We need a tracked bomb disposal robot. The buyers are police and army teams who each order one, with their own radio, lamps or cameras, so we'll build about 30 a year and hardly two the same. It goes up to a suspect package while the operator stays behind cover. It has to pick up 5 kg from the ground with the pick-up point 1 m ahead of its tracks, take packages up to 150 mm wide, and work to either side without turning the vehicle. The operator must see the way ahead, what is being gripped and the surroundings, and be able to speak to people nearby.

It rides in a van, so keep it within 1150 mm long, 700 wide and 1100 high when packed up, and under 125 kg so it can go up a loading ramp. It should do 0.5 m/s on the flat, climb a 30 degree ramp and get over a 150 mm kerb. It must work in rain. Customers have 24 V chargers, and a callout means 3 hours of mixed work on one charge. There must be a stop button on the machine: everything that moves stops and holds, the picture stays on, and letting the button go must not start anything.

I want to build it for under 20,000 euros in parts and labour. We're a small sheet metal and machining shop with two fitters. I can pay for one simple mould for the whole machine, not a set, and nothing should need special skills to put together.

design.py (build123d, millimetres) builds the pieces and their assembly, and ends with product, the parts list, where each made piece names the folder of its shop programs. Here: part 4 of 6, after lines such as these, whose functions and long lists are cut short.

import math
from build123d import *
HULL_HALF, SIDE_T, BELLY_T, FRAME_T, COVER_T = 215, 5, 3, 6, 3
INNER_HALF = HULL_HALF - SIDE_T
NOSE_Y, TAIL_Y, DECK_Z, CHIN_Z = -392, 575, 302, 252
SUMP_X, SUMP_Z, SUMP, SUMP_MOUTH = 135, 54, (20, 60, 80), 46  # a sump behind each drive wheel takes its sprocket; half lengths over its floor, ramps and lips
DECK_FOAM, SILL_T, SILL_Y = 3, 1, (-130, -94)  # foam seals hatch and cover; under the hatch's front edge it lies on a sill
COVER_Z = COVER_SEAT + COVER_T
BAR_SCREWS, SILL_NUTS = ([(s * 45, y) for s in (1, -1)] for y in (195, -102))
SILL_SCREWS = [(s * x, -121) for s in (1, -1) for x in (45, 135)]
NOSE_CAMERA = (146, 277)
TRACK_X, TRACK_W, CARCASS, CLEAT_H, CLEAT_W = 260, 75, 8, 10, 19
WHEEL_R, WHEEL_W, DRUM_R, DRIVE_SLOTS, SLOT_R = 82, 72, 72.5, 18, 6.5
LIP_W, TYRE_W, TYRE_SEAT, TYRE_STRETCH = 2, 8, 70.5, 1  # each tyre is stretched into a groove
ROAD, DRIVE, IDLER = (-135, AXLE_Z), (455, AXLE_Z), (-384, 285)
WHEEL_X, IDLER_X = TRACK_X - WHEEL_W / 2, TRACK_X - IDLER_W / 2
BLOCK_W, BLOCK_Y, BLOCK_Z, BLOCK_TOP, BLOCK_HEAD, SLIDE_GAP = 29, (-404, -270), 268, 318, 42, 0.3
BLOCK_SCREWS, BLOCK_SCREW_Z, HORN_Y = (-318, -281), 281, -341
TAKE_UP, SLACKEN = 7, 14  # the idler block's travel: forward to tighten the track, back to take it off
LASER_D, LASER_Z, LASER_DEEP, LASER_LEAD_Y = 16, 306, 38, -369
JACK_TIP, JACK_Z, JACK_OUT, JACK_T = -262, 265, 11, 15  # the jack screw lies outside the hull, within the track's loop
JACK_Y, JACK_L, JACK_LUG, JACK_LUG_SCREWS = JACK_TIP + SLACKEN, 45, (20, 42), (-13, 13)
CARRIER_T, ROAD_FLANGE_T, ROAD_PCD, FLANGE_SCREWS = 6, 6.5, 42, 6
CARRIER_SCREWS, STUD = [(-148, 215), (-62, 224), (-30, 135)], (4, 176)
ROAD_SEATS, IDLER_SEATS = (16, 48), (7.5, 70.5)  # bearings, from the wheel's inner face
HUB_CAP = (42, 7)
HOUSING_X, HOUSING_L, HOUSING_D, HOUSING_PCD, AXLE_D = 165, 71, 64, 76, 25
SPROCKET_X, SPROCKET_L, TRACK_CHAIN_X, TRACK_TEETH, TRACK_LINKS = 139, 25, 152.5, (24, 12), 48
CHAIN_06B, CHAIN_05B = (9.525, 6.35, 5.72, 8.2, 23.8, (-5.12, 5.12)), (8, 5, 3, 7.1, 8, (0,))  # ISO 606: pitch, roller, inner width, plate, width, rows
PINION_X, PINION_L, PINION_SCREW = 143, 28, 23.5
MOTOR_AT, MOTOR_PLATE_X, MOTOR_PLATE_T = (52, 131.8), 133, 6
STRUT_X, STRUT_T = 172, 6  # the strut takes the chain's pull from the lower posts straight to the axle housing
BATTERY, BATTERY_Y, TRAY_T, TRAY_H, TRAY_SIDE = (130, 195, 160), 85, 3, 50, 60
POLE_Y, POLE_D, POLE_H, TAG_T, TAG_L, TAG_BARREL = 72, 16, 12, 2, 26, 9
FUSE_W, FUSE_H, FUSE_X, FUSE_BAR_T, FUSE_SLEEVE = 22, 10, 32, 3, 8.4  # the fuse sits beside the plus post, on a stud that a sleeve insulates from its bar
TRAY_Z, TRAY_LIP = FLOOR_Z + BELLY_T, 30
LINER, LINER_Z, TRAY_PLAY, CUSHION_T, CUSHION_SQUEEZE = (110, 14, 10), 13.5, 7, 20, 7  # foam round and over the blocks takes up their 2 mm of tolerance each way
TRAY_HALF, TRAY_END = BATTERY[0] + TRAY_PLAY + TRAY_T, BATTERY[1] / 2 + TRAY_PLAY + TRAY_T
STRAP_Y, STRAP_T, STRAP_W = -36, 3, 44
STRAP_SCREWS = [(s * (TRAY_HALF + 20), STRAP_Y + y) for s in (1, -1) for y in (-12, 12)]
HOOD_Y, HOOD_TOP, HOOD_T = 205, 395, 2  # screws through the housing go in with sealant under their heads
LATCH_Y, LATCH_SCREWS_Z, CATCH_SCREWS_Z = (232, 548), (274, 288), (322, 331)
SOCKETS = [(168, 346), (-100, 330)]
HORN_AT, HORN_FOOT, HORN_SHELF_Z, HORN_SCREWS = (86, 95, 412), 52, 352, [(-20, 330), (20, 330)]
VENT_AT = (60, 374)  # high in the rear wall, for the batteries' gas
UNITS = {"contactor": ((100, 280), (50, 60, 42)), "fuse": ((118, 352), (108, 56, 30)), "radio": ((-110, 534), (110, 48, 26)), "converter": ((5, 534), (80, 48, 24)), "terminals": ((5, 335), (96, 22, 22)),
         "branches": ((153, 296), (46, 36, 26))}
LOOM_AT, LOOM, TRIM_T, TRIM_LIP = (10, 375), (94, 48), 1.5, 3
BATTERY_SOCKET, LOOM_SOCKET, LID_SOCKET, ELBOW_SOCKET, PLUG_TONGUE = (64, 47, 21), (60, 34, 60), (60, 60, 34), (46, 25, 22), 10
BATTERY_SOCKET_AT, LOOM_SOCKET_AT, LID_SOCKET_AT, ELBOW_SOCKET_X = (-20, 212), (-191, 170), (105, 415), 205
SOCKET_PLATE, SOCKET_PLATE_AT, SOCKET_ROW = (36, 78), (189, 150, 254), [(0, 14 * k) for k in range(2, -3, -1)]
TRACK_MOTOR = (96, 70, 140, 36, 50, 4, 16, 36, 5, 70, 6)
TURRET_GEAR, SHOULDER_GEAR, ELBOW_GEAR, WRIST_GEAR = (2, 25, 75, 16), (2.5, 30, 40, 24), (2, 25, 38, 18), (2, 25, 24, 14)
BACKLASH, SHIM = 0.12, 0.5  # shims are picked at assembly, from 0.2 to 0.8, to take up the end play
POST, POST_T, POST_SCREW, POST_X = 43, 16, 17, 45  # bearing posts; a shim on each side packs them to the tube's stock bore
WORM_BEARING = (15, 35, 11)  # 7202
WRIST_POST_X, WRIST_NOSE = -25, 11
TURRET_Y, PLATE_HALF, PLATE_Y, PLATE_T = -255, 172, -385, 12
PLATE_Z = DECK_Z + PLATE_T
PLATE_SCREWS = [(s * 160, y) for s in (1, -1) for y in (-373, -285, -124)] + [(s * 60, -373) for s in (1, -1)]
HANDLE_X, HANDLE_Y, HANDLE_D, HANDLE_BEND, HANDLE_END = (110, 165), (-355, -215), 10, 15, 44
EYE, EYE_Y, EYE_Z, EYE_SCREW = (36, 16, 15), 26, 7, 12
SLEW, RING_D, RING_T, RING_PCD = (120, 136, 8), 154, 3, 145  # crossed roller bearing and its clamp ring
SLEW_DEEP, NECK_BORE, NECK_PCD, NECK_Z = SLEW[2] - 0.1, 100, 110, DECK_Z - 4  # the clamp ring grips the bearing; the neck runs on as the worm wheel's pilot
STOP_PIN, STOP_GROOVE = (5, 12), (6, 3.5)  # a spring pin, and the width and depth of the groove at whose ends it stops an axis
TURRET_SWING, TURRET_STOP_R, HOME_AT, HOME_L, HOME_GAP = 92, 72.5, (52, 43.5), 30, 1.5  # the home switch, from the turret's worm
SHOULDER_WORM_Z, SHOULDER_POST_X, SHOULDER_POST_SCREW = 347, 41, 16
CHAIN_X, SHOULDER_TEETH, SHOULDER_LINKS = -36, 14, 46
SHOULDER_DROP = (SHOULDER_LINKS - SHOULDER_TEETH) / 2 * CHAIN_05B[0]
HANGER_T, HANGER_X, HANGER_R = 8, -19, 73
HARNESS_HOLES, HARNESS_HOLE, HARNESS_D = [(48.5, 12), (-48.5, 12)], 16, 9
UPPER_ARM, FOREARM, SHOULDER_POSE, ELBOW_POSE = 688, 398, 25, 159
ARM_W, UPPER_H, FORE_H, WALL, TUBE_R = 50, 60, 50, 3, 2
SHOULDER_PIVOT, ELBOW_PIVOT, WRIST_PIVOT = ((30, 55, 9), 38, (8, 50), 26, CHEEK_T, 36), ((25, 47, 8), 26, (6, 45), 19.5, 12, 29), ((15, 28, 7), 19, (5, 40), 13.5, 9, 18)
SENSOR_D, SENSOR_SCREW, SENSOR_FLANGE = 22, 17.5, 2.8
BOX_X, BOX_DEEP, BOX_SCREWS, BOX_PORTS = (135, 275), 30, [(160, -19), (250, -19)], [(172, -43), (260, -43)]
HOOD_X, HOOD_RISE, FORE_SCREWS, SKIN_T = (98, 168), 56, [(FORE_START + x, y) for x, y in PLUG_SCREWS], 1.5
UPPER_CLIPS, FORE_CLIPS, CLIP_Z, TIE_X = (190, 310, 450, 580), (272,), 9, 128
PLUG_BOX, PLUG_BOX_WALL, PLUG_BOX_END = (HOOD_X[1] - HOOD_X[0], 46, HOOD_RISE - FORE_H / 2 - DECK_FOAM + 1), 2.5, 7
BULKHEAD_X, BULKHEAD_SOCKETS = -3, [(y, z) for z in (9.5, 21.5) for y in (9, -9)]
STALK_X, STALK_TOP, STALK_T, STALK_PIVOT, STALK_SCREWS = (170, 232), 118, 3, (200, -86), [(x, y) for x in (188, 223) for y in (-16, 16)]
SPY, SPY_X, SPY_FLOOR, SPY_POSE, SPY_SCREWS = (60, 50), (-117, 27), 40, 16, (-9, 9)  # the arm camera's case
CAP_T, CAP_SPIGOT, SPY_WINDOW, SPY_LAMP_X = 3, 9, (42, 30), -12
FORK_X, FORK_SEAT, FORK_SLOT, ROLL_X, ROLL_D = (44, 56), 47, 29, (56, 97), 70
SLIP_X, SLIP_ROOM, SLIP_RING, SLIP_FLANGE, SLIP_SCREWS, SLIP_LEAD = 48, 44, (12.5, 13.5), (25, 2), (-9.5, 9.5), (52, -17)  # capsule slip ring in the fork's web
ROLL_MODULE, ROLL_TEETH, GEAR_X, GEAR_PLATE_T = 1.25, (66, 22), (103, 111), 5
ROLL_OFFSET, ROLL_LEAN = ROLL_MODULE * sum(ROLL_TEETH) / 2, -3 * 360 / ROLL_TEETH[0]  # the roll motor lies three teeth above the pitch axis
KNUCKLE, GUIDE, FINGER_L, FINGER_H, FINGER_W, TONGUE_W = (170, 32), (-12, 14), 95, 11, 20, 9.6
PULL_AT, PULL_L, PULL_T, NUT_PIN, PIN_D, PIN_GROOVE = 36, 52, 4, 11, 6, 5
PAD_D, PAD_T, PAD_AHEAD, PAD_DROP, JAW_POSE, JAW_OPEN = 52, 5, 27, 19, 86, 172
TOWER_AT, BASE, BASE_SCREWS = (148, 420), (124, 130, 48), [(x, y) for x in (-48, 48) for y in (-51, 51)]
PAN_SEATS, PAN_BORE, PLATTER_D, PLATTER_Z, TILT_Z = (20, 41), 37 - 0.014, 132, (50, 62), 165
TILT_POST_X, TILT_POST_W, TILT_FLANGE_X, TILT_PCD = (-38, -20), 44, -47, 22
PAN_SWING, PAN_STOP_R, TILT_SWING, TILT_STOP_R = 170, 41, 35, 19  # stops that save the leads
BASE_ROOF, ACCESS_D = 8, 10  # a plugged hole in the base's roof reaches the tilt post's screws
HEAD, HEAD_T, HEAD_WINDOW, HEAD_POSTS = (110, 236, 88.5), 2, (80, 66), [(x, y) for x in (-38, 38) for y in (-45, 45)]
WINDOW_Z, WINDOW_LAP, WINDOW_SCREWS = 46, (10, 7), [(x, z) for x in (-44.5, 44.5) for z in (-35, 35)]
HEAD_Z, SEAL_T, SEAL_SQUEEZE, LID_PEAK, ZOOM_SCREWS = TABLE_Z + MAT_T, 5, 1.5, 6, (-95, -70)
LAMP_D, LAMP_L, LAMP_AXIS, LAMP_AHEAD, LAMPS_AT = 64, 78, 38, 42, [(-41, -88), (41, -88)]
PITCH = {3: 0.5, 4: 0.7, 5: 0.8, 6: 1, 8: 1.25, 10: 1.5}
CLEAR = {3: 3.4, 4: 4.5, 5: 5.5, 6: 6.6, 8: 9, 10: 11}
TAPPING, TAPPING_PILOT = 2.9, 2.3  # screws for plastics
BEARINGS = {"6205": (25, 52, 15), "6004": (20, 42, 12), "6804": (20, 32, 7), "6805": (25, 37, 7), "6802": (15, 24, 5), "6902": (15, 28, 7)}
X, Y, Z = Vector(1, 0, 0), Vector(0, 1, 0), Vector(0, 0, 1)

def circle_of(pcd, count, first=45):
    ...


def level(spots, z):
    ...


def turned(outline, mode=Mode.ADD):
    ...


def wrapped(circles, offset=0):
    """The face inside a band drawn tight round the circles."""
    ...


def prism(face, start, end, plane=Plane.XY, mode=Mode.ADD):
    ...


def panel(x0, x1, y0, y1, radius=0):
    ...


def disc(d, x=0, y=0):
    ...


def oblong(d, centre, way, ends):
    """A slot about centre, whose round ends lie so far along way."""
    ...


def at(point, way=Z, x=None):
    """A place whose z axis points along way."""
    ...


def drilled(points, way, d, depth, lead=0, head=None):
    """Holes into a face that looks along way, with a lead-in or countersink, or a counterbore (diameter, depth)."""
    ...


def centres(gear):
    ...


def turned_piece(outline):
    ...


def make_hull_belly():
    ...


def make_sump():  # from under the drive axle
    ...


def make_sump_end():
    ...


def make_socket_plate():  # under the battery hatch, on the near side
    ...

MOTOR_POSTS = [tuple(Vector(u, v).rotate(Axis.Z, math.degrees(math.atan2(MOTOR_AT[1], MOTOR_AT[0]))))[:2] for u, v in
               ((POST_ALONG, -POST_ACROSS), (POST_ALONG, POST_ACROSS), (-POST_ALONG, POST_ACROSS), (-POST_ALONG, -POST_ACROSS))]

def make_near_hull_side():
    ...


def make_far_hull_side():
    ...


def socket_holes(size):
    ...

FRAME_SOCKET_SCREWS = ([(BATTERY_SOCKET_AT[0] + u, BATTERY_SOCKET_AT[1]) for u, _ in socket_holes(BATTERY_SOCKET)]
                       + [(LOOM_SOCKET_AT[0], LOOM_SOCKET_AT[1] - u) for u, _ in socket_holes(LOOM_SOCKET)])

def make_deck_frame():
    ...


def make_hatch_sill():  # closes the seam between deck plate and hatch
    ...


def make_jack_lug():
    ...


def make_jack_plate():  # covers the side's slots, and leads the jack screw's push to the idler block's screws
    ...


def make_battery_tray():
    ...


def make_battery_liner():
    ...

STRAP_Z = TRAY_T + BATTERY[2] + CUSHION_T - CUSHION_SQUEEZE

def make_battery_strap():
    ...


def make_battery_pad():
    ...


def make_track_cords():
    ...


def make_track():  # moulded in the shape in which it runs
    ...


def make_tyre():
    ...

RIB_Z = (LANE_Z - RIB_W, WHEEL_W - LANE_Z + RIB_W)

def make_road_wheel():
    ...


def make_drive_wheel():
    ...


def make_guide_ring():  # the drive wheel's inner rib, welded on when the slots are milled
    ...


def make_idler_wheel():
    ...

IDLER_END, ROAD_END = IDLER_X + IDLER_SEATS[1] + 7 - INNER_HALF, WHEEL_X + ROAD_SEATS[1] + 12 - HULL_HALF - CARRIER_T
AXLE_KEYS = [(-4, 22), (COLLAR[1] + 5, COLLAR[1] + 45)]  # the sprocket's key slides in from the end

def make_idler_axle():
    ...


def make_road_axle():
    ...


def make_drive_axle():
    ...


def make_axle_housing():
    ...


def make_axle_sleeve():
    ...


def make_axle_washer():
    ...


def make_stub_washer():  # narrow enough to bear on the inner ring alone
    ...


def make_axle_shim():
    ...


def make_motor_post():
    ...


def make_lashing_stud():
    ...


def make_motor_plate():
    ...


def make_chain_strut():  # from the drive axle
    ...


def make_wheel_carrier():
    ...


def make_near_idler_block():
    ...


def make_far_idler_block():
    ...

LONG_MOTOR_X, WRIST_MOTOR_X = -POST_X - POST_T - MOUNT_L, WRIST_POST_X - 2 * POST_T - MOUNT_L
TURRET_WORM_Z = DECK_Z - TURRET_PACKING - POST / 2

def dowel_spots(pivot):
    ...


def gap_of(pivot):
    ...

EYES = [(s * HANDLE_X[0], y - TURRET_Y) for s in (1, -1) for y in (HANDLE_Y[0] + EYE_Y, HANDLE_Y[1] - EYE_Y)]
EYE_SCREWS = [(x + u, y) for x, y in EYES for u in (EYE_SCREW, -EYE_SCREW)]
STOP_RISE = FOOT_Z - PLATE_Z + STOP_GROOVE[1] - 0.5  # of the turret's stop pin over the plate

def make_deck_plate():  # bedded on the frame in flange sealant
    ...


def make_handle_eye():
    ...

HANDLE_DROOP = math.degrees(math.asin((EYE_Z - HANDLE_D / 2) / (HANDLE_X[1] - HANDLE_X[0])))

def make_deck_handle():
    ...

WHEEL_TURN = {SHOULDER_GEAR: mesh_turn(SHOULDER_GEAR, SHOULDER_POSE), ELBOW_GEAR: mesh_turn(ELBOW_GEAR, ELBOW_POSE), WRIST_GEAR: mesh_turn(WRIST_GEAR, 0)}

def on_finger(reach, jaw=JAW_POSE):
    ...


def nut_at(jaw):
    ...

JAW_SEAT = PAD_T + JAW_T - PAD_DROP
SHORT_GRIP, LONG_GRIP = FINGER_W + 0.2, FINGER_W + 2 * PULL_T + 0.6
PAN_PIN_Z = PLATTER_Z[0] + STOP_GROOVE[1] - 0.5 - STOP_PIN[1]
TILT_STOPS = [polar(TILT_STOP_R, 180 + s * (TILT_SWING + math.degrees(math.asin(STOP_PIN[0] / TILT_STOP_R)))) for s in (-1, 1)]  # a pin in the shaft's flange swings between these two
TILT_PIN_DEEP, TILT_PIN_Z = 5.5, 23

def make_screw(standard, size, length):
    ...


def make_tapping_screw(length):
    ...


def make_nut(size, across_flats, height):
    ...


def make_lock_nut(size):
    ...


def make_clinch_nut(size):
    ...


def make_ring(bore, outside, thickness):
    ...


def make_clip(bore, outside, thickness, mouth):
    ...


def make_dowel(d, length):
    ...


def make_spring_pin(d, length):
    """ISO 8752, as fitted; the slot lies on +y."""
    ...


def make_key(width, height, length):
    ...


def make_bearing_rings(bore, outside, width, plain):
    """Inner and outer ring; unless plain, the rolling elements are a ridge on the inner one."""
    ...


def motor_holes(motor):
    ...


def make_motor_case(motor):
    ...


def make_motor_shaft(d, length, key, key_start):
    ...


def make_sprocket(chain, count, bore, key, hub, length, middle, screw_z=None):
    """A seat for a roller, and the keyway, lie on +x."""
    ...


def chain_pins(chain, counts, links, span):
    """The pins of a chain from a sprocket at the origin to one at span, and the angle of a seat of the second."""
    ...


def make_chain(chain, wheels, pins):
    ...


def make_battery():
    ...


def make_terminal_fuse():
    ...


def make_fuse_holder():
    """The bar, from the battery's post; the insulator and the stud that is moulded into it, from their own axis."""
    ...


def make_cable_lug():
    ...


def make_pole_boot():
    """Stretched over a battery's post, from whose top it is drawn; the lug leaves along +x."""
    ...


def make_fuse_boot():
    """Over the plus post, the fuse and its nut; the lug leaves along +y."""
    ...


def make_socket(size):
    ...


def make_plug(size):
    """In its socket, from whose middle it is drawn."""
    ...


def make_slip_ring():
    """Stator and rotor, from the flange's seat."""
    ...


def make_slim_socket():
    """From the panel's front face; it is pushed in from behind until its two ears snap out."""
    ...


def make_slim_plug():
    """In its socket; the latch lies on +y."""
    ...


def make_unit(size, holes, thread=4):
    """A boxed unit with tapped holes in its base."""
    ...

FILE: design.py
PANEL_FITTINGS = {  # outlines about the panel's front face
    "socket": [(0, -15), (8, -15), (8, 0), (12, 0), (12, 4, 0.5), (10, 4), (10, 14, 1), (6, 14), (6, 6), (0, 6)],
    "gland": [(4.5, -8), (8, -8), (8, 0), (10.5, 0), (10.5, 4), (8, 4), (8, 7), (10, 7), (10, 20, 3), (4.5, 20)],
    "plug": [(0, -8), (8, -8), (8, 0), (10, 0), (10, 3, 1), (0, 3)],
    "nose camera": [(0, -26), (8, -26), (8, 0), (12, 0), (12, 7, 1.5), (6, 7), (5, 4), (0, 4)],
    "aerial base": [(0, -10), (8, -10), (8, 0), (10, 0), (10, 5), (6, 7), (6, 56), (5, 62), (0, 62)],
    "key switch": [(0, -44), (10, -44), (10, -16), (11, -16), (11, 0), (15, 0), (15, 9, 1.5), (9.5, 9), (9.5, 14, 1), (0, 14)],
    "stop button": [(0, -44), (10, -44), (10, -16), (11, -16), (11, 0), (14.5, 0), (14.5, 11, 1), (8, 11), (8, 20), (15, 24), (15, 36, 4), (0, 39)],
}


def make_lead_bush():
    return turned_piece([(1.75, -7), (2.6, -7, 0.3), (2.6, 0), (3.5, 0), (3.5, 1, 0.3), (1.75, 1)])


def make_grommet(hole, bore):
    r = hole / 2
    return turned_piece([(bore / 2, -WALL - 2), (r + 0.2, -WALL - 2), (r + 0.8, -WALL), (r, -WALL), (r, 0), (r + 2.5, 0), (r + 2.5, 2, 1), (bore / 2, 2)])


def make_sealing_bush():
    r, bore = HARNESS_HOLE / 2, HARNESS_D / 2
    return turned_piece([(bore, -16), (r + 0.5, -16, 0.6), (r + 0.5, 0), (r + 0.8, 0), (r + 0.8, 3, 0.5), (bore, 3)])


def make_access_plug():
    r = ACCESS_D / 2
    return turned_piece([(0, -BASE_ROOF), (r + 0.3, -BASE_ROOF, 0.6), (r + 0.3, 0), (r + 1.5, 0), (r + 1.5, 3, 0.5), (0, 3)])


def make_hub_cap():
    r, high = HUB_CAP[0] / 2 + 0.15, HUB_CAP[1]
    return turned_piece([(0, -1.5), (r - 2, -1.5), (r - 2, -high), (r, -high, 0.6), (r, 0, 0.5), (0, 0)])

def make_edge_trim():
    """A channel of rubber round the edge of the deck cover's slot."""
    with BuildPart() as trim:
        for grow, low, high, mode in ((TRIM_LIP, -TRIM_T, COVER_T + TRIM_T, Mode.ADD), (2 * TRIM_LIP, 0, COVER_T, Mode.SUBTRACT), (0, 0, COVER_T, Mode.ADD), (-TRIM_T, -TRIM_T, COVER_T + TRIM_T, Mode.SUBTRACT)):
            prism(oblong(LOOM[1] + 2 * grow, (0, 0), X, [s * (LOOM[0] - LOOM[1]) / 2 for s in (1, -1)]), low, high, mode=mode)
    return trim.part


def make_lamp():
    """Body, reflector and lens; the stud points down from z = 0 and the light goes to -y."""
    r, front, back = LAMP_D / 2, LAMP_AHEAD, LAMP_AHEAD - LAMP_L
    axis = at((0, 0, LAMP_AXIS), -Y)
    with BuildPart() as body:
        add(axis * turned_piece([(0, back), (r - 9, back, 4), (r - 2, back + 18), (r - 2, front - 16), (r, front - 14), (r, front, 2), (r - 7, front), (r - 7, front - 6), (9, front - 24), (0, front - 24)]))
        prism(disc(20), 0, LAMP_AXIS - r + 6)
        prism(disc(6), -10, 0)
    reflector = turned_piece([(9, front - 24), (r - 7, front - 6), (r - 7, front - 0.5), (r - 12, front - 0.5), (r - 12, front - 8), (9, front - 20)])
    return body.part, reflector, make_dowel(2 * r - 24, 3)


def make_horn():
    """The foot stands on z = 0; the bell opens toward -y."""
    rise = HORN_AT[2] - HORN_SHELF_Z
    with BuildPart() as horn:
        for rows, mode in (([(HORN_FOOT, 120, 106, 20), (22, 114, 100, 20), (-22, 84, 76, 24)], Mode.ADD), ([(HORN_FOOT, 110, 96, 16), (24, 100, 88, 16), (-10, 72, 70, 16)], Mode.SUBTRACT)):
            for ahead, width, height, corner in rows:
                with BuildSketch(Plane.XZ.offset(ahead)):
                    with Locations((0, rise)):
                        RectangleRounded(width, height, corner)
            loft(ruled=True, mode=mode)
        prism(disc(68, 0, rise), -50, -22, Plane.XZ)  # the driver
        prism(panel(-28, 28, rise - 30, rise + 30, 7), -12, HORN_FOOT - 6, Plane.XZ)  # the re-entrant reflector
        prism(panel(-24, 24, -16, 16, 6), 0, 17)
        drilled([(0, 0, 0)], -Z, 8, 12)
    return horn.part


def make_sensor():
    with BuildPart() as sensor:
        prism(wrapped([(SENSOR_SCREW, 0, 4), (0, 0.5, SENSOR_D / 2 + 2), (-SENSOR_SCREW, 0, 4), (0, -0.5, SENSOR_D / 2 + 2)]), 0, SENSOR_FLANGE)
        turned([(0, 0), (SENSOR_D / 2, 0), (SENSOR_D / 2, 8, 1), (0, 8)])
        drilled([(s * SENSOR_SCREW, 0, SENSOR_FLANGE) for s in (1, -1)], Z, CLEAR[3], SENSOR_FLANGE)
    return sensor.part


CLIP_REACH, CLIP_RISE = 11, 6.2


def make_p_clip():
    with BuildPart() as clip:
        prism(panel(-5, CLIP_REACH, -5, 5), 0, 2.5)
        prism(disc(2 * CLIP_RISE, CLIP_REACH, CLIP_RISE), -5, 5, Plane.XZ)
        drilled([(CLIP_REACH, 5, CLIP_RISE)], Y, 10, 10)
        drilled([(0, 0, 2.5)], Z, CLEAR[4], 2.5)
    return clip.part


# ================================================================ Frames, with the arm folded
SIDE = Location(Plane.YZ)
TURRET = Pos(0, TURRET_Y, 0)
TURRET_STAGE = TURRET * Pos(-centres(TURRET_GEAR), 0, TURRET_WORM_Z) * Rot(0, 0, -90)
SHOULDER_STAGE = SIDE * Pos(TURRET_Y, SHOULDER_WORM_Z)
UPPER = SHOULDER_STAGE * Pos(0, centres(SHOULDER_GEAR)) * Rot(0, 0, SHOULDER_POSE)
ELBOW_STAGE = UPPER * Pos(UPPER_ARM, 0)
FORE = ELBOW_STAGE * Pos(0, centres(ELBOW_GEAR)) * Rot(0, 0, ELBOW_POSE)
WRIST_STAGE = FORE * Pos(FOREARM, 0)
HAND = WRIST_STAGE * Pos(0, centres(WRIST_GEAR))
ROLL = HAND * at((0, 0, 0), X, -Z)
ROLL_CASE = ROLL * Rot(0, 0, ROLL_LEAN)
SPY_PIVOT = FORE * Pos(*STALK_PIVOT) * Rot(0, 0, SPY_POSE)
SPY_CASE = SPY_PIVOT * Pos(0, -SPY_FLOOR - SPY[1] / 2)
TOWER = Pos(*TOWER_AT, HOOD_TOP)
TILT = TOWER * at((TILT_POST_X[1], 0, TILT_Z), -X, Z)
WORLD = Location()
BOTH = (1, -1)


def on_axle(side, spot):
    """A frame on a wheel's axis whose z is the distance out from the robot's middle."""
    return SIDE * Pos(*spot) * Rot(0, 90 - 90 * side, 0)


def on(frame, points, way=Z, x=None):
    return [frame * at(point, way, x) for point in points]


def on_both_sides(frame, spots, half):
    return on(frame, level(spots, half)) + on(frame, level(spots, -half), -Z)


def along_worm(stage, x, way=X):
    return stage * at((x, 0, 0), way, Y)


def spot(frame, *point):
    return [round(v, 2) for v in (frame * Pos(*point)).position]


def heading(frame, way=Z):
    return [round(v, 5) for v in (frame * Pos(way)).position - frame.position]


# ================================================================ The parts list, filled as the copies are placed
PIECES, BODIES, PLACES = {}, {"hull": []}, {}
YELLOW, ORANGE, BLACK, GREY = "#f4be2c paint", "#ea5630 paint", "#1b1b1e paint", "#d6d4cc paint"
ANODISED, BROWN, PHOSPHATED = "#1f1f22 anodised aluminium", "#a8845a anodised aluminium", "blackened steel"
STAINLESS = "stainless steel 303"
PLATE, SHEET, STEEL, ALLOY, BRONZE, STRIP = "aluminium 6061-T6", "aluminium 5052-H32", "steel C45", "alloy steel 42CrMo4", "phosphor bronze", "steel DC01"


def fit(name, shape, body, places, entry):
    """Copies of one piece; body is one name, or one for each copy."""
    places = places if isinstance(places, list) else [places]
    PIECES[name], PLACES[name] = entry, places
    for k, owner in enumerate(body if isinstance(body, list) else [body] * len(places)):
        BODIES.setdefault(owner, []).append(f"{name}-{k + 1}")
    return [place * shape for place in places]


def made(name, shape, body, places, material, finish):
    return fit(name, shape, body, places, {"folder": name.lower().replace(" ", "_"), "material": material, "finish": finish})


def bought(name, shape, body, places, sold_as, material=None, finish=None, grams=None, threads=None):
    words = {"bought": sold_as, "material": material, "finish": finish, "grams": grams, "threads": threads}
    return fit(name, shape, body, places, {key: value for key, value in words.items() if value})


def screws(name, standard, size, length, body, places, finish=None):
    """Those that go into tapped holes are fitted with medium thread locker."""
    return bought(name, make_screw(standard, size, length), body, places, f"{standard} M{size}x{length}", finish=finish)


def lock_nuts(name, size, body, places):
    return bought(name, make_lock_nut(size), body, places, f"ISO7040 M{size}")


def tapping_screws(name, length, body, places, finish=None):
    return bought(name, make_tapping_screw(length), body, places, f"TAPPING {TAPPING}x{length}", finish=finish)


def thread(d, start, way, length, male=False, pitch=None):
    return {"male": male, "d": d, "pitch": pitch or PITCH[d], "from": [round(v, 3) for v in start], "to": [round(v, 3) for v in Vector(start) + way * length]}


def circlip(name, shaft, groove, outside, thickness, body, place, shape=None):
    copy = bought(name, shape or make_clip(groove, outside, thickness, shaft / 6), body, place, f"external circlip DIN 471 {shaft} x {thickness}", "spring steel", "blackened steel")
    PIECES[name]["flexible"] = True
    return copy


def spring_pins(name, size, body, places):
    return bought(name, make_spring_pin(*size), body, places, "slotted spring pin ISO 8752 {} x {}, heavy duty".format(*size), "spring steel", "oiled spring steel")


def worm_wheels(name, shape, gear, body, place):
    return bought(name, shape, body, place, f"worm wheel with throat, module {gear[0]}, {gear[2]} teeth, one start, CuSn12, bored and drilled to order", BRONZE, "bronze")


def connector(name, size, body, places, sold_as, finish, grams):
    """The socket's and the plug's entries."""
    holes = [thread(4, (*hole, 0), Z, 8) for hole in socket_holes(size)]
    return (f"{name} socket", make_socket(size), body, places, sold_as, "pa6", finish, grams, holes), (f"{name} plug", make_plug(size), body, places, sold_as, "pa6", finish, grams)


def ring(name, number, which, body, places, size=None):
    """The inner (0) or outer (1) ring of a bearing."""
    shape = make_bearing_rings(*(size or BEARINGS[number]), not size)[which]
    return bought(name, shape, body, places, number, "bearing steel", "ground steel") if size else bought(name, shape, body, places, f"BEARING {number}")


def motor_case(name, motor, body, places, sold_as, grams):
    return bought(name, make_motor_case(motor), body, places, sold_as, "steel", "#2a2c30 paint", grams, [thread(motor[10], (x, y, 0), -Z, 2 * motor[10]) for x, y in motor_holes(motor)])


def motor_shaft(name, motor, body, places, sold_as):
    return bought(name, make_motor_shaft(*motor[6:9], motor[5] + 3.5), body, places, sold_as, "steel", "steel", round(motor[6] ** 2 * (motor[7] + 12) * 0.006))


def fitting(name, kind, body, places, sold_as, material, finish, grams, d=16):
    outline = PANEL_FITTINGS[kind]
    return bought(name, turned_piece(outline), body, places, sold_as, material, finish, grams, [thread(d, (0, 0, 0), -Z, min(16, -outline[0][1]), True, 1.5)])


def panel_nuts(name, body, places, wall, d=16):
    return bought(name, make_nut(d, d + 4, 3), body, [p * Pos(0, 0, -wall - 3) for p in places], f"panel nut M{d} x 1.5", "brass", "nickel", 4, [thread(d, (0, 0, 0), Z, 3, pitch=1.5)])


def unit(name, kind, sold_as, grams):
    (x, y), size = UNITS[kind]
    holes = [(s * (size[0] / 2 - 10), 0) for s in BOTH]
    return bought(name, make_unit(size, holes), "hull", Pos(x, y, COVER_Z), sold_as, "pa6", "dark grey plastic", grams, [thread(4, (*hole, 0), Z, 8) for hole in holes])


def each(what, times=1):
    return [f"{side} {what}" for side in ("near", "far") for _ in range(times)]


def paired(what, times=1):
    return [f"{side} {what}" for side in ("lower", "upper") for _ in range(times)]


def copies(name, only=None):
    return [f"{name}-{k}" for k in only or range(1, len(PLACES[name]) + 1)]


def put(names, way=Z, travel=30, only=None):
    """Steps for the copies of a piece, or of the parts of one unit ("A + B"); way is in the piece's own frame."""
    names, steps = names.split(" + "), {}
    for k in only or range(1, len(PLACES[names[0]]) + 1):
        steps.setdefault(tuple(heading(PLACES[names[0]][k - 1], way)), []).extend(f"{name}-{k}" for name in names)
    return [{"put": those, "from": list(source), "travel": travel} for source, those in steps.items()]


def put_bearing(name, way=Z, travel=30, only=None):
    return put(f"{name} bearing inner + {name} bearing outer", way, travel, only)


def led(names, only, *path):
    """A step for copies that are led in by several moves, from their place outward."""
    return [{"put": [f"{name}-{k}" for k in only for name in names.split(" + ")], "path": [[round(v, 3) for v in move] for move in path]}]


def first(name, k=1):
    return [{"put": [f"{name}-{k}"]}]


def aside(name, steps, *path):
    """A group that is built aside; path leads from its place outward."""
    moves = [[round(v, 3) for v in move] for move in path]
    return [{"group": name, "steps": steps}, {"put": ["@" + name], "path": moves}]


def along(frame, way, travel):
    return [travel * v for v in heading(frame, way)]


def hinge(name, parent, frame, span=None, moves=None, way=Z, **words):
    joint = {"name": name, "type": "hinge", "on": parent, "moves": moves or name, "at": spot(frame, 0, 0, 0), "axis": heading(frame, way), **words}
    return joint | {"range": span} if span else joint


def drive(joint, motor, rated, peak, speed, k=1, brake=False):
    return {"joint": joint, "by": [f"{motor}-{k}", f"{motor} shaft-{k}"], "rated": rated, "peak": peak, "speed": speed, "brake": brake}


def cable(d, finish, *runs):
    """Each run is a body, a frame and points in it; at each point the cable heads from the one before to the one after."""
    points = [(body, Vector(spot(frame, *point))) for body, frame, *spots in runs for point in spots]
    ways = [((b[1] - p[1]).normalized() + (p[1] - a[1]).normalized()).normalized() for a, p, b in zip(points, points[1:], points[2:])]
    ways = [(points[1][1] - points[0][1]).normalized()] + ways + [(points[-1][1] - points[-2][1]).normalized()]
    return {"d": d, "finish": finish, "through": [[body, [round(v, 1) for v in point], [round(v, 3) for v in way]] for (body, point), way in zip(points, ways)]}


if __name__ == "__main__":
    drives, roads, idlers = ([on_axle(s, wheel) for s in BOTH] for wheel in (DRIVE, ROAD, IDLER))
    out = lambda frames, *zs: [frame * Pos(0, 0, z) for frame in frames for z in zs]
    flat = lambda thickness, inner: [SIDE * Pos(0, 0, inner), SIDE * Pos(0, 0, -inner - thickness)]
    sideways = lambda spots, x: on_both_sides(SIDE, spots, x)
    inward = lambda spots, x: on(SIDE, level(spots, x), -Z) + on(SIDE, level(spots, -x))
    track_wheels, track_pins, track_seat = chain_pins(CHAIN_06B, TRACK_TEETH, TRACK_LINKS, MOTOR_AT)
    lift_wheels, lift_pins, lift_seat = chain_pins(CHAIN_05B, (SHOULDER_TEETH, SHOULDER_TEETH), SHOULDER_LINKS, (-SHOULDER_DROP, 0))
    track_motors = [frame * Pos(*MOTOR_AT, MOTOR_PLATE_X) for frame in drives]
    track_pinions = [frame * Pos(0, 0, PINION_X - MOTOR_PLATE_X) * Rot(0, 0, track_seat) for frame in track_motors]
    tray_at, top = Pos(0, BATTERY_Y, TRAY_Z), lambda *spots: on(WORLD, level(spots, HOOD_TOP))
    pole = lambda s, end: (s * BATTERY[0] / 2, BATTERY_Y + end * POLE_Y, TRAY_Z + TRAY_T + BATTERY[2] + POLE_H)
    battery_socket, lid_socket = at((*BATTERY_SOCKET_AT, DECK_Z - FRAME_T), -Z, X), at((*LID_SOCKET_AT, COVER_Z), Z, X)
    loom_socket = at((*LOOM_SOCKET_AT, DECK_Z - FRAME_T), -Z, -Y)
    socket_plate, plug_box = at(SOCKET_PLATE_AT, -Y, X), FORE * at((sum(HOOD_X) / 2, -FORE_H / 2, 0), -Y, X)
    slim_sockets = [socket_plate * Pos(x, y) for x, y in SOCKET_ROW] + on(plug_box, [(BULKHEAD_X, y, z) for y, z in BULKHEAD_SOCKETS], X, Y)
    slim_bodies, slim = ["hull"] * len(SOCKET_ROW) + ["forearm"] * len(BULKHEAD_SOCKETS), "crimp connector, 2 x 3 ways at 3 mm pitch, 12 A a way, keyed and latched, snap-in panel socket"
    lead_seals = on(plug_box, [(s * (PLUG_BOX[0] - PLUG_BOX_END) / 2, 0, 0) for s in BOTH], X, Y)
    liners = [tray_at * at(way * (TRAY_T - half) + Z * LINER_Z, way, Z.cross(way)) for axis, half in ((X, TRAY_HALF), (Y, TRAY_END)) for way in (axis, -axis)]
    plus_pole, poles = at(pole(1, 1), Z, -Y), [at(pole(1, -1), Z, -X), at(pole(-1, -1), Z, X), at(pole(-1, 1), Z, X)]
    fuse_stud, fuse_parts, fuse_holder = plus_pole * Pos(FUSE_X, 0) * Rot(0, 0, 90), make_fuse_holder(), "holder for a battery terminal fuse, with insulated stud M6"
    lugs = out([fuse_stud], FUSE_BAR_T + FUSE_H) + poles
    jack_lugs = [at((s * HULL_HALF, JACK_Y, JACK_Z), Y, s * X) for s in BOTH]
    jacks = [lug * Pos(JACK_OUT, 0) for lug in jack_lugs]
    elbow_socket = UPPER * at((ELBOW_SOCKET_X, -UPPER_H / 2 - BOX_DEEP, 0), Y, X)
    battery_link = connector("Battery", BATTERY_SOCKET, "hull", battery_socket, "battery connector, 2 poles, 120 A, keyed", "red plastic", 70)
    loom_link = connector("Loom", LOOM_SOCKET, "hull", loom_socket, "sealed connector, 24 ways, size 16 contacts, 13 A a way, keyed and latched, fixed on edge", "dark grey plastic", 70)
    lid_link = connector("Lid", LID_SOCKET, "hull", lid_socket, "sealed connector, 24 ways, size 16 contacts, 13 A a way, keyed and latched, fixed flat", "dark grey plastic", 70)
    elbow_link = connector("Elbow", ELBOW_SOCKET, "upper arm", elbow_socket, "sealed connector, 6 ways, size 16 contacts, 13 A a way, keyed and latched", "dark grey plastic", 15)
    sockets = on(WORLD, [(x, HOOD_Y, z) for x, z in SOCKETS], -Y)
    walls = [(s, at((s * HULL_HALF, 0, 0), s * X, Z)) for s in BOTH]  # x up, z out
    vent = at((VENT_AT[0], TAIL_Y, VENT_AT[1]), Y)
    catch_spots = [(y, z) for y in LATCH_Y for z in CATCH_SCREWS_Z]
    horn_at = Pos(HORN_AT[0], HORN_AT[1] + HORN_FOOT, HORN_SHELF_Z)
    nose_camera = at((NOSE_CAMERA[0], NOSE_Y, NOSE_CAMERA[1]), -Y)
    plate_at = TURRET * Pos(0, 0, DECK_Z)
    slew_at = plate_at * Pos(0, 0, SLEW_DEEP - SLEW[2])
    home = TURRET_STAGE * Pos(*HOME_AT, -POST / 2)
    handles = [Pos(s * HANDLE_X[0], sum(HANDLE_Y) / 2, PLATE_Z + EYE_Z) * Rot(0, 0, 90 - 90 * s) * Rot(0, HANDLE_DROOP, 0) for s in BOTH]
    lift_motor = along_worm(SHOULDER_STAGE * Pos(0, -SHOULDER_DROP), HANGER_X, -X)
    lift_pinion = along_worm(SHOULDER_STAGE * Pos(0, -SHOULDER_DROP), CHAIN_X + 5, -X) * Rot(0, 0, -lift_seat)
    stages, stage_bodies, worm_bodies = [TURRET_STAGE, ELBOW_STAGE, WRIST_STAGE], ["hull", "upper arm", "forearm"], ["turret worm", "elbow worm", "wrist worm"]
    mounts = [along_worm(stage, x) for stage, x in zip(stages, (LONG_MOTOR_X, LONG_MOTOR_X, WRIST_MOTOR_X))]
    lips = lambda stage, x: [along_worm(stage, s * (x + POST_T), -s * X) for s in BOTH]
    posts = lips(TURRET_STAGE, POST_X) + lips(ELBOW_STAGE, POST_X) + [along_worm(WRIST_STAGE, WRIST_POST_X - POST_T, s * X) for s in BOTH]
    worm_seats = out(posts + lips(SHOULDER_STAGE, SHOULDER_POST_X), POST_T - WORM_BEARING[2])
    worm_shims = [along_worm(stage, x - SHIM) for stage, x in ((TURRET_STAGE, POST_X), (ELBOW_STAGE, POST_X), (WRIST_STAGE, WRIST_POST_X + SHIM), (SHOULDER_STAGE, SHOULDER_POST_X))]
    twice = lambda names: [name for name in names for _ in BOTH]
    links = [(UPPER, SHOULDER_GEAR, SHOULDER_PIVOT), (FORE, ELBOW_GEAR, ELBOW_PIVOT), (HAND, WRIST_GEAR, WRIST_PIVOT)]
    wheels = [link * Rot(0, 0, WHEEL_TURN[gear]) for link, gear, _ in links]
    seats = [on_both_sides(link, [(0, 0)], gap_of(pivot) / 2) for link, _, pivot in links]
    dowels = [on(wheel, level(dowel_spots(pivot), -pivot[2][1] / 2)) for wheel, (_, _, pivot) in zip(wheels, links)]
    sensors = [stage * Pos(0, centres(gear), gap_of(pivot) / 2 + pivot[4]) for stage, (_, gear, pivot) in zip((SHOULDER_STAGE, ELBOW_STAGE, WRIST_STAGE), links)]
    clips = on(UPPER, [(x, UPPER_H / 2, CLIP_Z) for x in UPPER_CLIPS], Y, Z) + on(FORE, [(x, -FORE_H / 2, CLIP_Z - 12) for x in FORE_CLIPS], -Y, Z)
    clip_bodies = ["upper arm"] * len(UPPER_CLIPS) + ["forearm"] * len(FORE_CLIPS)
    packed = lambda stage: out([stage], POST / 2, -POST / 2 - SHIM)
    box_ports = on(UPPER, level(BOX_PORTS, ARM_W / 2 + SKIN_T))
    roll_motor = ROLL_CASE * Pos(ROLL_OFFSET, 0, ROLL_X[1])
    slip_at = ROLL * Pos(0, 0, SLIP_X)
    slip_stator, slip_rotor = make_slip_ring()
    pinion_turn = Rot(0, 0, 180 / ROLL_TEETH[1])
    jaws = [HAND, HAND * Rot(180, 0, 0)]
    guide, tip, pull, nut_pin = Vector(*KNUCKLE) + Vector(*GUIDE), on_finger(FINGER_L), on_finger(PULL_AT), Vector(nut_at(JAW_POSE), NUT_PIN)
    discs = [jaw * Pos(tip) * at((PAD_AHEAD, JAW_SEAT, 0), -Y, X) for jaw in jaws]
    pull_turn = Rot(0, 0, math.degrees(math.atan2(pull.Y - nut_pin.Y, pull.X - nut_pin.X)))
    short_pins = [jaw * Pos(point) * Pos(0, 0, SHORT_GRIP / 2) for point in (Vector(*KNUCKLE), guide, tip, tip + Vector(*GUIDE)) for jaw in jaws]
    long_pins = [jaw * Pos(point) * Pos(0, 0, LONG_GRIP / 2) for point in (nut_pin, pull) for jaw in jaws]
    short_bodies, long_bodies = ["gripper"] * 4 + paired("tip") * 2, ["grip nut"] * 2 + paired("finger")
    head = TOWER * Pos(0, 0, HEAD_Z)
    lid_z = HEAD[2] + SEAL_T - SEAL_SQUEEZE + HEAD_T
    lamps = [head * Pos(x, y, lid_z) for x, y in LAMPS_AT] + [SPY_CASE * at((SPY_LAMP_X, -SPY[1] / 2, 0), -Y, Z)]
    lamp_bodies, lamp, lamp_parts = ["tower head"] * 2 + ["arm camera"], "halogen spot lamp 64 mm, 24 V 20 W, stud M6", make_lamp()
    lamp_axes = [place * at((0, 0, LAMP_AXIS), -Y) for place in lamps]
    head_fittings = [head * at((0, HEAD[1] / 2, 30), Y), head * at((HEAD[0] / 2, 0, HEAD[2] / 2 + 6), X)]
    flat_motors = [TOWER * Pos(0, 0, -HOOD_T), TILT]
    window_screws = on(head, [(x, -HEAD[1] / 2, WINDOW_Z + z) for x, z in WINDOW_SCREWS], -Y)
    stop_pins = [plate_at * Pos(0, TURRET_STOP_R, PLATE_T + STOP_RISE - STOP_PIN[1]), TOWER * at((PAN_STOP_R, 0, PAN_PIN_Z), Z, Y), TILT * at((TILT_PIN_DEEP - 16, 0, TILT_PIN_Z), -X, Y),
                 *on(TILT, level(TILT_STOPS, TILT_POST_X[1] - TILT_POST_X[0] - TILT_PIN_DEEP), Z, Y)]
    track_motor = "planetary gear motor 96 mm, 24 V 23 A, 15:1, 130 rpm, 28 N m, with spring brake and encoder, IP65"
    shoulder_motor = "planetary gear motor 62 mm, 24 V 150 W, 40:1, 75 rpm, 14.7 N m, with spring brake and encoder, IP65"
    arm_motors = [f"planetary gear motor 42 mm, 24 V 80 W, {gearing}, encoder, IP65" for gearing in ("20:1, 150 rpm, 4 N m", "30:1, 100 rpm, 5.8 N m", "30:1, 100 rpm, 5.8 N m")]
    roll_drive, grip_drive = "planetary gear motor 36 mm, 24 V, 30 rpm, 3.5 N m, with spring brake and encoder, IP65", "planetary gear motor 32 mm, 24 V 10 W, 90 rpm unloaded, 2.2 N m, encoder"
    latch = "toggle latch with safety catch and catch plate, 60 x 18, adjustable bail, stainless, 1000 N"
    flat_motor = "worm gear motor 24 V 10 rpm, 3.5 N m, 58 x 40, keyed shaft 8 mm, with absolute Hall angle sensor on its output"
    slip_ring = "capsule slip ring 12.5 mm with flange, 6 ways, 2 A"
    worm_bearing, slew, roll_bearing = "angular contact ball bearing 7202, sealed", "crossed roller bearing 120 x 136 x 8, sealed, static 17 kN", "ball bearing 61808-2RS"
    big_bearing, elbow_bearing = "ball bearing 16006-2RS, static 7.4 kN", "ball bearing 16005-2RS, static 4.8 kN"

    assembly = Compound(children=[
        *made("Hull belly", make_hull_belly(), "hull", WORLD, SHEET, YELLOW),  # Hull belly
        *made("Near hull side", make_near_hull_side(), "hull", flat(SIDE_T, INNER_HALF)[0], SHEET, YELLOW),  # Near hull side
        *made("Far hull side", make_far_hull_side(), "hull", flat(SIDE_T, INNER_HALF)[1], SHEET, YELLOW),  # Far hull side
        *made("Deck frame", make_deck_frame(), "hull", Pos(0, 0, DECK_Z - FRAME_T), SHEET, YELLOW),  # Deck frame
        *made("Sump", make_sump(), "hull", [Pos(x, DRIVE[0]) for x in (SUMP_X, -INNER_HALF)], SHEET, YELLOW),  # Sump
        *made("Sump end", make_sump_end(), "hull", [place * Pos(DRIVE[0], 0) for place in flat(BELLY_T, SUMP_X - BELLY_T)], SHEET, YELLOW),  # Sump end
        *made("Socket plate", make_socket_plate(), "hull", socket_plate, SHEET, YELLOW),  # Socket plate
        *made("Battery tray", make_battery_tray(), "hull", tray_at, SHEET, YELLOW),  # Battery tray
        *made("Battery liner", make_battery_liner(), "hull", liners, "foam", "black rubber"),  # Battery liner
        *bought("Tray nut", make_clinch_nut(5), "hull", on(tray_at, level(STRAP_SCREWS, TRAY_H), -Z), "CLINCH M5"),  # Tray nut
        *bought("Battery", make_battery(), "hull", [tray_at * Pos(s * BATTERY[0] / 2, 0, TRAY_T) for s in BOTH], "sealed lead battery 12 V 33 Ah, with carrying strap", "ABS", "dark grey plastic", 10500, [thread(6, (0, s * POLE_Y, BATTERY[2] + POLE_H), -Z, POLE_H) for s in BOTH]),  # Battery
        *bought("Fuse bar", fuse_parts[0], "hull", plus_pole, fuse_holder, "copper", "nickel", 25),  # Fuse bar
        *bought("Fuse insulator", fuse_parts[1], "hull", fuse_stud, fuse_holder, "pa6", "black plastic", 3),  # Fuse insulator
        *bought("Fuse stud", fuse_parts[2], "hull", fuse_stud, fuse_holder, "stainless steel", "stainless steel", 8, [thread(6, (0, 0, FUSE_BAR_T + FUSE_H), Z, 10, True)]),  # Fuse stud
        *bought("Terminal fuse", make_terminal_fuse(), "hull", fuse_stud * Pos(0, 0, FUSE_BAR_T), "battery terminal fuse 100 A, 58 V", "pa6", "red plastic", 15),  # Terminal fuse
        *bought("Cable lug", make_cable_lug(), "hull", lugs, "ring terminal 16 mm2, M6, sleeved barrel", "copper", "nickel", 9),  # Cable lug
        *bought("Fuse nut", make_nut(6, 10, 5.2), "hull", lugs[0] * Pos(0, 0, TAG_T), "ISO4032 M6"),  # Fuse nut
        *screws("Pole screw", "ISO4762", 6, 12, "hull", out([plus_pole], FUSE_BAR_T) + out(poles, TAG_T)),  # Pole screw
        *bought("Fuse boot", make_fuse_boot(), "hull", plus_pole, "insulating cap for a terminal fuse holder", "rubber EPDM", "#c0281e rubber"),  # Fuse boot
        *bought("Pole boot", make_pole_boot(), "hull", poles, "insulating cap for a 16 mm post", "rubber EPDM", "black rubber"),  # Pole boot
        *bought(*battery_link[0]),  # Battery socket
        *bought(*battery_link[1]),  # Battery plug
        *bought(*loom_link[0]),  # Loom socket
        *bought(*loom_link[1]),  # Loom plug
        *bought(*lid_link[0]),  # Lid socket
        *bought(*lid_link[1]),  # Lid plug
        *bought("Harness socket", make_slim_socket(), slim_bodies, slim_sockets, slim, "pa6", "black plastic", 2),  # Harness socket
        *bought("Harness plug", make_slim_plug(), slim_bodies, slim_sockets, slim, "pa6", "black plastic", 2),  # Harness plug
        *screws("Socket screw", "ISO10642", 4, 12, "hull", on(WORLD, level(FRAME_SOCKET_SCREWS, DECK_Z))),  # Socket screw
        *made("Battery pad", make_battery_pad(), "hull", tray_at * Pos(0, STRAP_Y, STRAP_Z - CUSHION_T), "foam", "black rubber"),  # Battery pad
        *made("Battery strap", make_battery_strap(), "hull", tray_at, SHEET, "aluminium"),  # Battery strap
        *screws("Strap screw", "ISO4762", 5, 10, "hull", on(tray_at, level(STRAP_SCREWS, TRAY_H + TRAY_T + STRAP_T))),  # Strap screw
        *fitting("Nose camera", "nose camera", "hull", nose_camera, "bullet camera 12 V 1 W, M16 x 1.5", "stainless steel", "#4a3a34 paint", 45),  # Nose camera
        *panel_nuts("Nose nut", "hull", [nose_camera], BELLY_T),  # Nose nut

        *made("Axle housing", make_axle_housing(), "hull", out(drives, HOUSING_X), PLATE, ANODISED),  # Axle housing
        *screws("Housing screw", "ISO4762", 5, 12, "hull", [p for frame in drives for p in on(frame, level(circle_of(HOUSING_PCD, FLANGE_SCREWS, 0), HULL_HALF + 6))]),  # Housing screw
        *ring("Axle bearing inner", "6205", 0, each("track", 2), out(drives, HOUSING_X, HOUSING_X + HOUSING_L - 23)),  # Axle bearing inner
        *ring("Axle bearing outer", "6205", 1, "hull", out(drives, HOUSING_X, HOUSING_X + HOUSING_L - 23)),  # Axle bearing outer
        *bought("Axle seal", turned_piece([(15, 4), (15, 6), (18, 7), (26, 7), (26, 0), (23.5, 0), (23.5, 5), (18, 5)]), "hull", out(drives, HOUSING_X + HOUSING_L - 7), "rotary shaft seal 30 x 52 x 7, type A, nbr", "rubber NBR", "black rubber", 14),  # Axle seal
        *made("Axle sleeve", make_axle_sleeve(), each("track"), out(drives, HOUSING_X + 15), PLATE, "aluminium"),  # Axle sleeve
        *made("Drive axle", make_drive_axle(), each("track"), out(drives, SPROCKET_X), STEEL, "blackened steel"),  # Drive axle
        *bought("Sprocket key", make_key(8, 7, AXLE_KEYS[0][1]), each("track"), [frame * Pos(AXLE_D / 2 - 4, 0, SPROCKET_X) for frame in drives], "parallel key DIN 6885 A 8 x 7 x 22", "steel C45", "steel", 9),  # Sprocket key
        *bought("Wheel key", make_key(8, 7, 40), each("track"), [frame * Pos(AXLE_D / 2 - 4, 0, SPROCKET_X + AXLE_KEYS[1][0]) for frame in drives], "parallel key DIN 6885 A 8 x 7 x 40", "steel C45", "steel", 17),  # Wheel key
        *made("Axle shim", make_axle_shim(), each("track"), out(drives, SPROCKET_X + SPROCKET_L), STRIP, "steel"),  # Axle shim
        *bought("Axle sprocket", make_sprocket(CHAIN_06B, TRACK_TEETH[0], AXLE_D, 8, 50, SPROCKET_L, TRACK_CHAIN_X - SPROCKET_X), each("track"), out(drives, SPROCKET_X), "sprocket 06B-2, 24 teeth, bore 25 with keyway", "steel C45", "steel", 470),  # Axle sprocket
        *made("Drive wheel", make_drive_wheel(), each("track"), out(drives, WHEEL_X), PLATE, ORANGE),  # Drive wheel

        *made("Guide ring", make_guide_ring(), each("track"), out(drives, WHEEL_X + RIB_Z[0]), SHEET, ORANGE),  # Guide ring
        *made("Axle washer", make_axle_washer(), each("track", 2), [frame * p for frame in drives for p in (at((0, 0, SPROCKET_X), -Z), Pos(0, 0, WHEEL_X + WHEEL_W - 6))], "mild steel S235", "zinc steel"),  # Axle washer
        *screws("Axle screw", "ISO7380", 8, 16, each("track", 2), [frame * p for frame in drives for p in (at((0, 0, SPROCKET_X - 3), -Z), Pos(0, 0, WHEEL_X + WHEEL_W - 3))]),  # Axle screw
        *made("Motor post", make_motor_post(), "hull", [p for frame in track_motors for p in on(frame, level(MOTOR_POSTS, MOTOR_PLATE_T))], PLATE, "aluminium"),  # Motor post
        *made("Chain strut", make_chain_strut(), "hull", out(drives, STRUT_X), PLATE, "aluminium"),  # Chain strut
        *screws("Post screw", "ISO10642", 6, 16, "hull", [p for frame in track_motors for p in on(frame, level(MOTOR_POSTS, HULL_HALF - MOTOR_PLATE_X))], YELLOW),  # Post screw
        *made("Motor plate", make_motor_plate(), "hull", track_motors, PLATE, "aluminium"),  # Motor plate
        *screws("Motor plate screw", "ISO4762", 6, 16, "hull", [p for frame in track_motors for p in on(frame, level(MOTOR_POSTS, 0), -Z)]),  # Motor plate screw
        *motor_case("Track motor", TRACK_MOTOR, "hull", track_motors, track_motor, 8900),  # Track motor
        *motor_shaft("Track motor shaft", TRACK_MOTOR, each("motor"), [frame * Rot(0, 0, track_seat) for frame in track_motors], track_motor),  # Track motor shaft
        *screws("Track motor screw", "ISO10642", 6, 16, "hull", [p for frame in track_motors for p in on(frame, level(motor_holes(TRACK_MOTOR), MOTOR_PLATE_T))]),  # Track motor screw
        *bought("Motor sprocket", make_sprocket(CHAIN_06B, TRACK_TEETH[1], 16, 5, 28, PINION_L, TRACK_CHAIN_X - PINION_X, PINION_SCREW), each("motor"), track_pinions, "sprocket 06B-2, 12 teeth, bore 16 with keyway", "steel C45", "steel", 115, [thread(5, (0, 14, PINION_SCREW), -Y, 6)]),  # Motor sprocket
        *screws("Sprocket set screw", "ISO4026", 5, 6, each("motor"), [p * at((0, 14, PINION_SCREW), Y) for p in track_pinions]),  # Sprocket set screw
        *bought("Track chain", make_chain(CHAIN_06B, track_wheels, track_pins), "hull", out(drives, TRACK_CHAIN_X), "roller chain 06B-2, duplex, 48 pitches", "steel", "grey steel", 350),  # Track chain

        *made("Wheel carrier", make_wheel_carrier(), "hull", flat(CARRIER_T, HULL_HALF), PLATE, BLACK),  # Wheel carrier
        *screws("Carrier screw", "ISO7380", 8, 25, "hull", sideways(CARRIER_SCREWS, HULL_HALF + CARRIER_T), "blackened steel"),  # Carrier screw
        *lock_nuts("Carrier nut", 8, "hull", inward(CARRIER_SCREWS, INNER_HALF)),  # Carrier nut
        *made("Lashing stud", make_lashing_stud(), "hull", sideways([STUD], HULL_HALF + CARRIER_T), STEEL, "blackened steel"),  # Lashing stud
        *screws("Stud screw", "ISO4762", 8, 25, "hull", inward([STUD], INNER_HALF)),  # Stud screw
        *made("Road axle", make_road_axle(), "hull", out(roads, HULL_HALF + CARRIER_T), STEEL, "blackened steel"),  # Road axle
        *screws("Road axle screw", "ISO4762", 5, 12, "hull", [p for frame in roads for p in on(frame, level(circle_of(ROAD_PCD, FLANGE_SCREWS, 0), HULL_HALF + CARRIER_T + ROAD_FLANGE_T))]),  # Road axle screw
        *ring("Road bearing inner", "6004", 0, "hull", out(roads, *[WHEEL_X + z for z in ROAD_SEATS])),  # Road bearing inner
        *ring("Road bearing outer", "6004", 1, each("road wheel", 2), out(roads, *[WHEEL_X + z for z in ROAD_SEATS])),  # Road bearing outer
        *made("Road wheel", make_road_wheel(), each("road wheel"), out(roads, WHEEL_X), PLATE, ORANGE),  # Road wheel
        *made("Tyre", make_tyre(), each("track", 2) + each("road wheel", 2), out(drives + roads, WHEEL_X + LIP_W, WHEEL_X + WHEEL_W - LIP_W - TYRE_W), "rubber NR", "black rubber"),  # Tyre
        *made("Near idler block", make_near_idler_block(), "hull", SIDE * Pos(*IDLER, INNER_HALF - BLOCK_W), PLATE, YELLOW),  # Near idler block
        *made("Far idler block", make_far_idler_block(), "hull", SIDE * Pos(*IDLER, -INNER_HALF), PLATE, YELLOW),  # Far idler block
        *made("Idler axle", make_idler_axle(), "hull", out(idlers, INNER_HALF), STEEL, "blackened steel"),  # Idler axle
        *screws("Idler set screw", "ISO4026", 6, 10, "hull", [at((s * (INNER_HALF - BLOCK_W / 2), BLOCK_Y[0], IDLER[1]), -Y) for s in BOTH], "blackened steel"),  # Idler set screw
        *bought("Aiming laser", turned_piece([(0, -28), (8, -28), (8, 1, 0.5), (4, 1), (4, -1), (0, -1)]), "hull", at((INNER_HALF - BLOCK_W / 2, BLOCK_Y[0], LASER_Z), -Y), "line laser module 16 mm, 12 V, class 2", "aluminium", BLACK, 14),  # Aiming laser
        *bought("Block washer", make_ring(8.4, 16, 1.6), "hull", sideways([(y, BLOCK_SCREW_Z) for y in BLOCK_SCREWS], HULL_HALF + JACK_T), "ISO7089 M8"),  # Block washer
        *screws("Block screw", "ISO4762", 8, 40, "hull", sideways([(y, BLOCK_SCREW_Z) for y in BLOCK_SCREWS], HULL_HALF + JACK_T + 1.6)),  # Block screw
        *made("Jack plate", make_jack_plate(), "hull", flat(JACK_T, HULL_HALF), PLATE, ANODISED),  # Jack plate
        *made("Jack lug", make_jack_lug(), "hull", jack_lugs, PLATE, ANODISED),  # Jack lug
        *screws("Jack lug screw", "ISO4762", 6, 16, "hull", inward([(JACK_Y + JACK_T / 2, JACK_Z + z) for z in JACK_LUG_SCREWS], INNER_HALF)),  # Jack lug screw
        *screws("Jack screw", "ISO4017", 8, JACK_L, "hull", out(jacks, JACK_L - SLACKEN)),  # Jack screw
        *bought("Jack nut", make_nut(8, 13, 4), "hull", out(jacks, JACK_T), "ISO4035 M8"),  # Jack nut
        *ring("Idler bearing inner", "6804", 0, "hull", out(idlers, *[IDLER_X + z for z in IDLER_SEATS])),  # Idler bearing inner
        *ring("Idler bearing outer", "6804", 1, each("idler", 2), out(idlers, *[IDLER_X + z for z in IDLER_SEATS])),  # Idler bearing outer
        *made("Idler wheel", make_idler_wheel(), each("idler"), out(idlers, IDLER_X), PLATE, "#d6d4cc anodised aluminium"),  # Idler wheel
        *made("Stub washer", make_stub_washer(), "hull", out(roads, HULL_HALF + CARRIER_T + ROAD_END) + out(idlers, INNER_HALF + IDLER_END), "mild steel S235", "zinc steel"),  # Stub washer
        *screws("Stub screw", "ISO7380", 8, 16, "hull", out(roads, HULL_HALF + CARRIER_T + ROAD_END + 2) + out(idlers, INNER_HALF + IDLER_END + 2), "blackened steel"),  # Stub screw
        *bought("Hub cap", make_hub_cap(), each("road wheel"), out(roads, WHEEL_X + WHEEL_W), "sealing end cap for a bearing bore, {} x {}, nbr".format(*HUB_CAP), "rubber NBR", "black rubber"),  # Hub cap
        *made("Track", make_track(), "hull", [SIDE * Pos(0, 0, s * TRACK_X) for s in BOTH], "rubber NR", "black rubber"),  # Track
        *bought("Track cords", make_track_cords(), "hull", [SIDE * Pos(0, 0, s * TRACK_X) for s in BOTH], "endless rubberised cord band 65 x 1.5, aramid, 20 kN", "fabric", "black rubber", 240),  # Track cords

        *made("Deck plate", make_deck_plate(), "hull", plate_at, PLATE, ANODISED),  # Deck plate
        *screws("Plate screw", "ISO4762", 6, 12, "hull", on(WORLD, level(PLATE_SCREWS, PLATE_Z - 6.5))),  # Plate screw
        *made("Hatch sill", make_hatch_sill(), "hull", Pos(0, 0, DECK_Z - SILL_T), "stainless steel 304", "stainless steel"),  # Hatch sill
        *bought("Sill nut", make_clinch_nut(5), "hull", on(WORLD, level(SILL_NUTS, DECK_Z - SILL_T), -Z), "CLINCH M5", "hardened stainless steel", "stainless steel"),  # Sill nut
        *screws("Sill screw", "ISO7380", 4, 6, "hull", on(WORLD, level(SILL_SCREWS, DECK_Z - SILL_T), -Z)),  # Sill screw
        *spring_pins("Stop pin", STOP_PIN, ["hull", "hull", "tower head", "tower", "tower"], stop_pins),  # Stop pin
        *made("Handle eye", make_handle_eye(), "hull", [plate_at * Pos(x, y, PLATE_T) for x, y in EYES], PLATE, "aluminium"),  # Handle eye
        *screws("Eye screw", "ISO4762", 4, 16, "hull", on(plate_at, level(EYE_SCREWS, PLATE_T + EYE[2] - 5))),  # Eye screw
        *made("Deck handle", make_deck_handle(), each("handle"), handles, "stainless steel 304", "polished stainless steel"),  # Deck handle
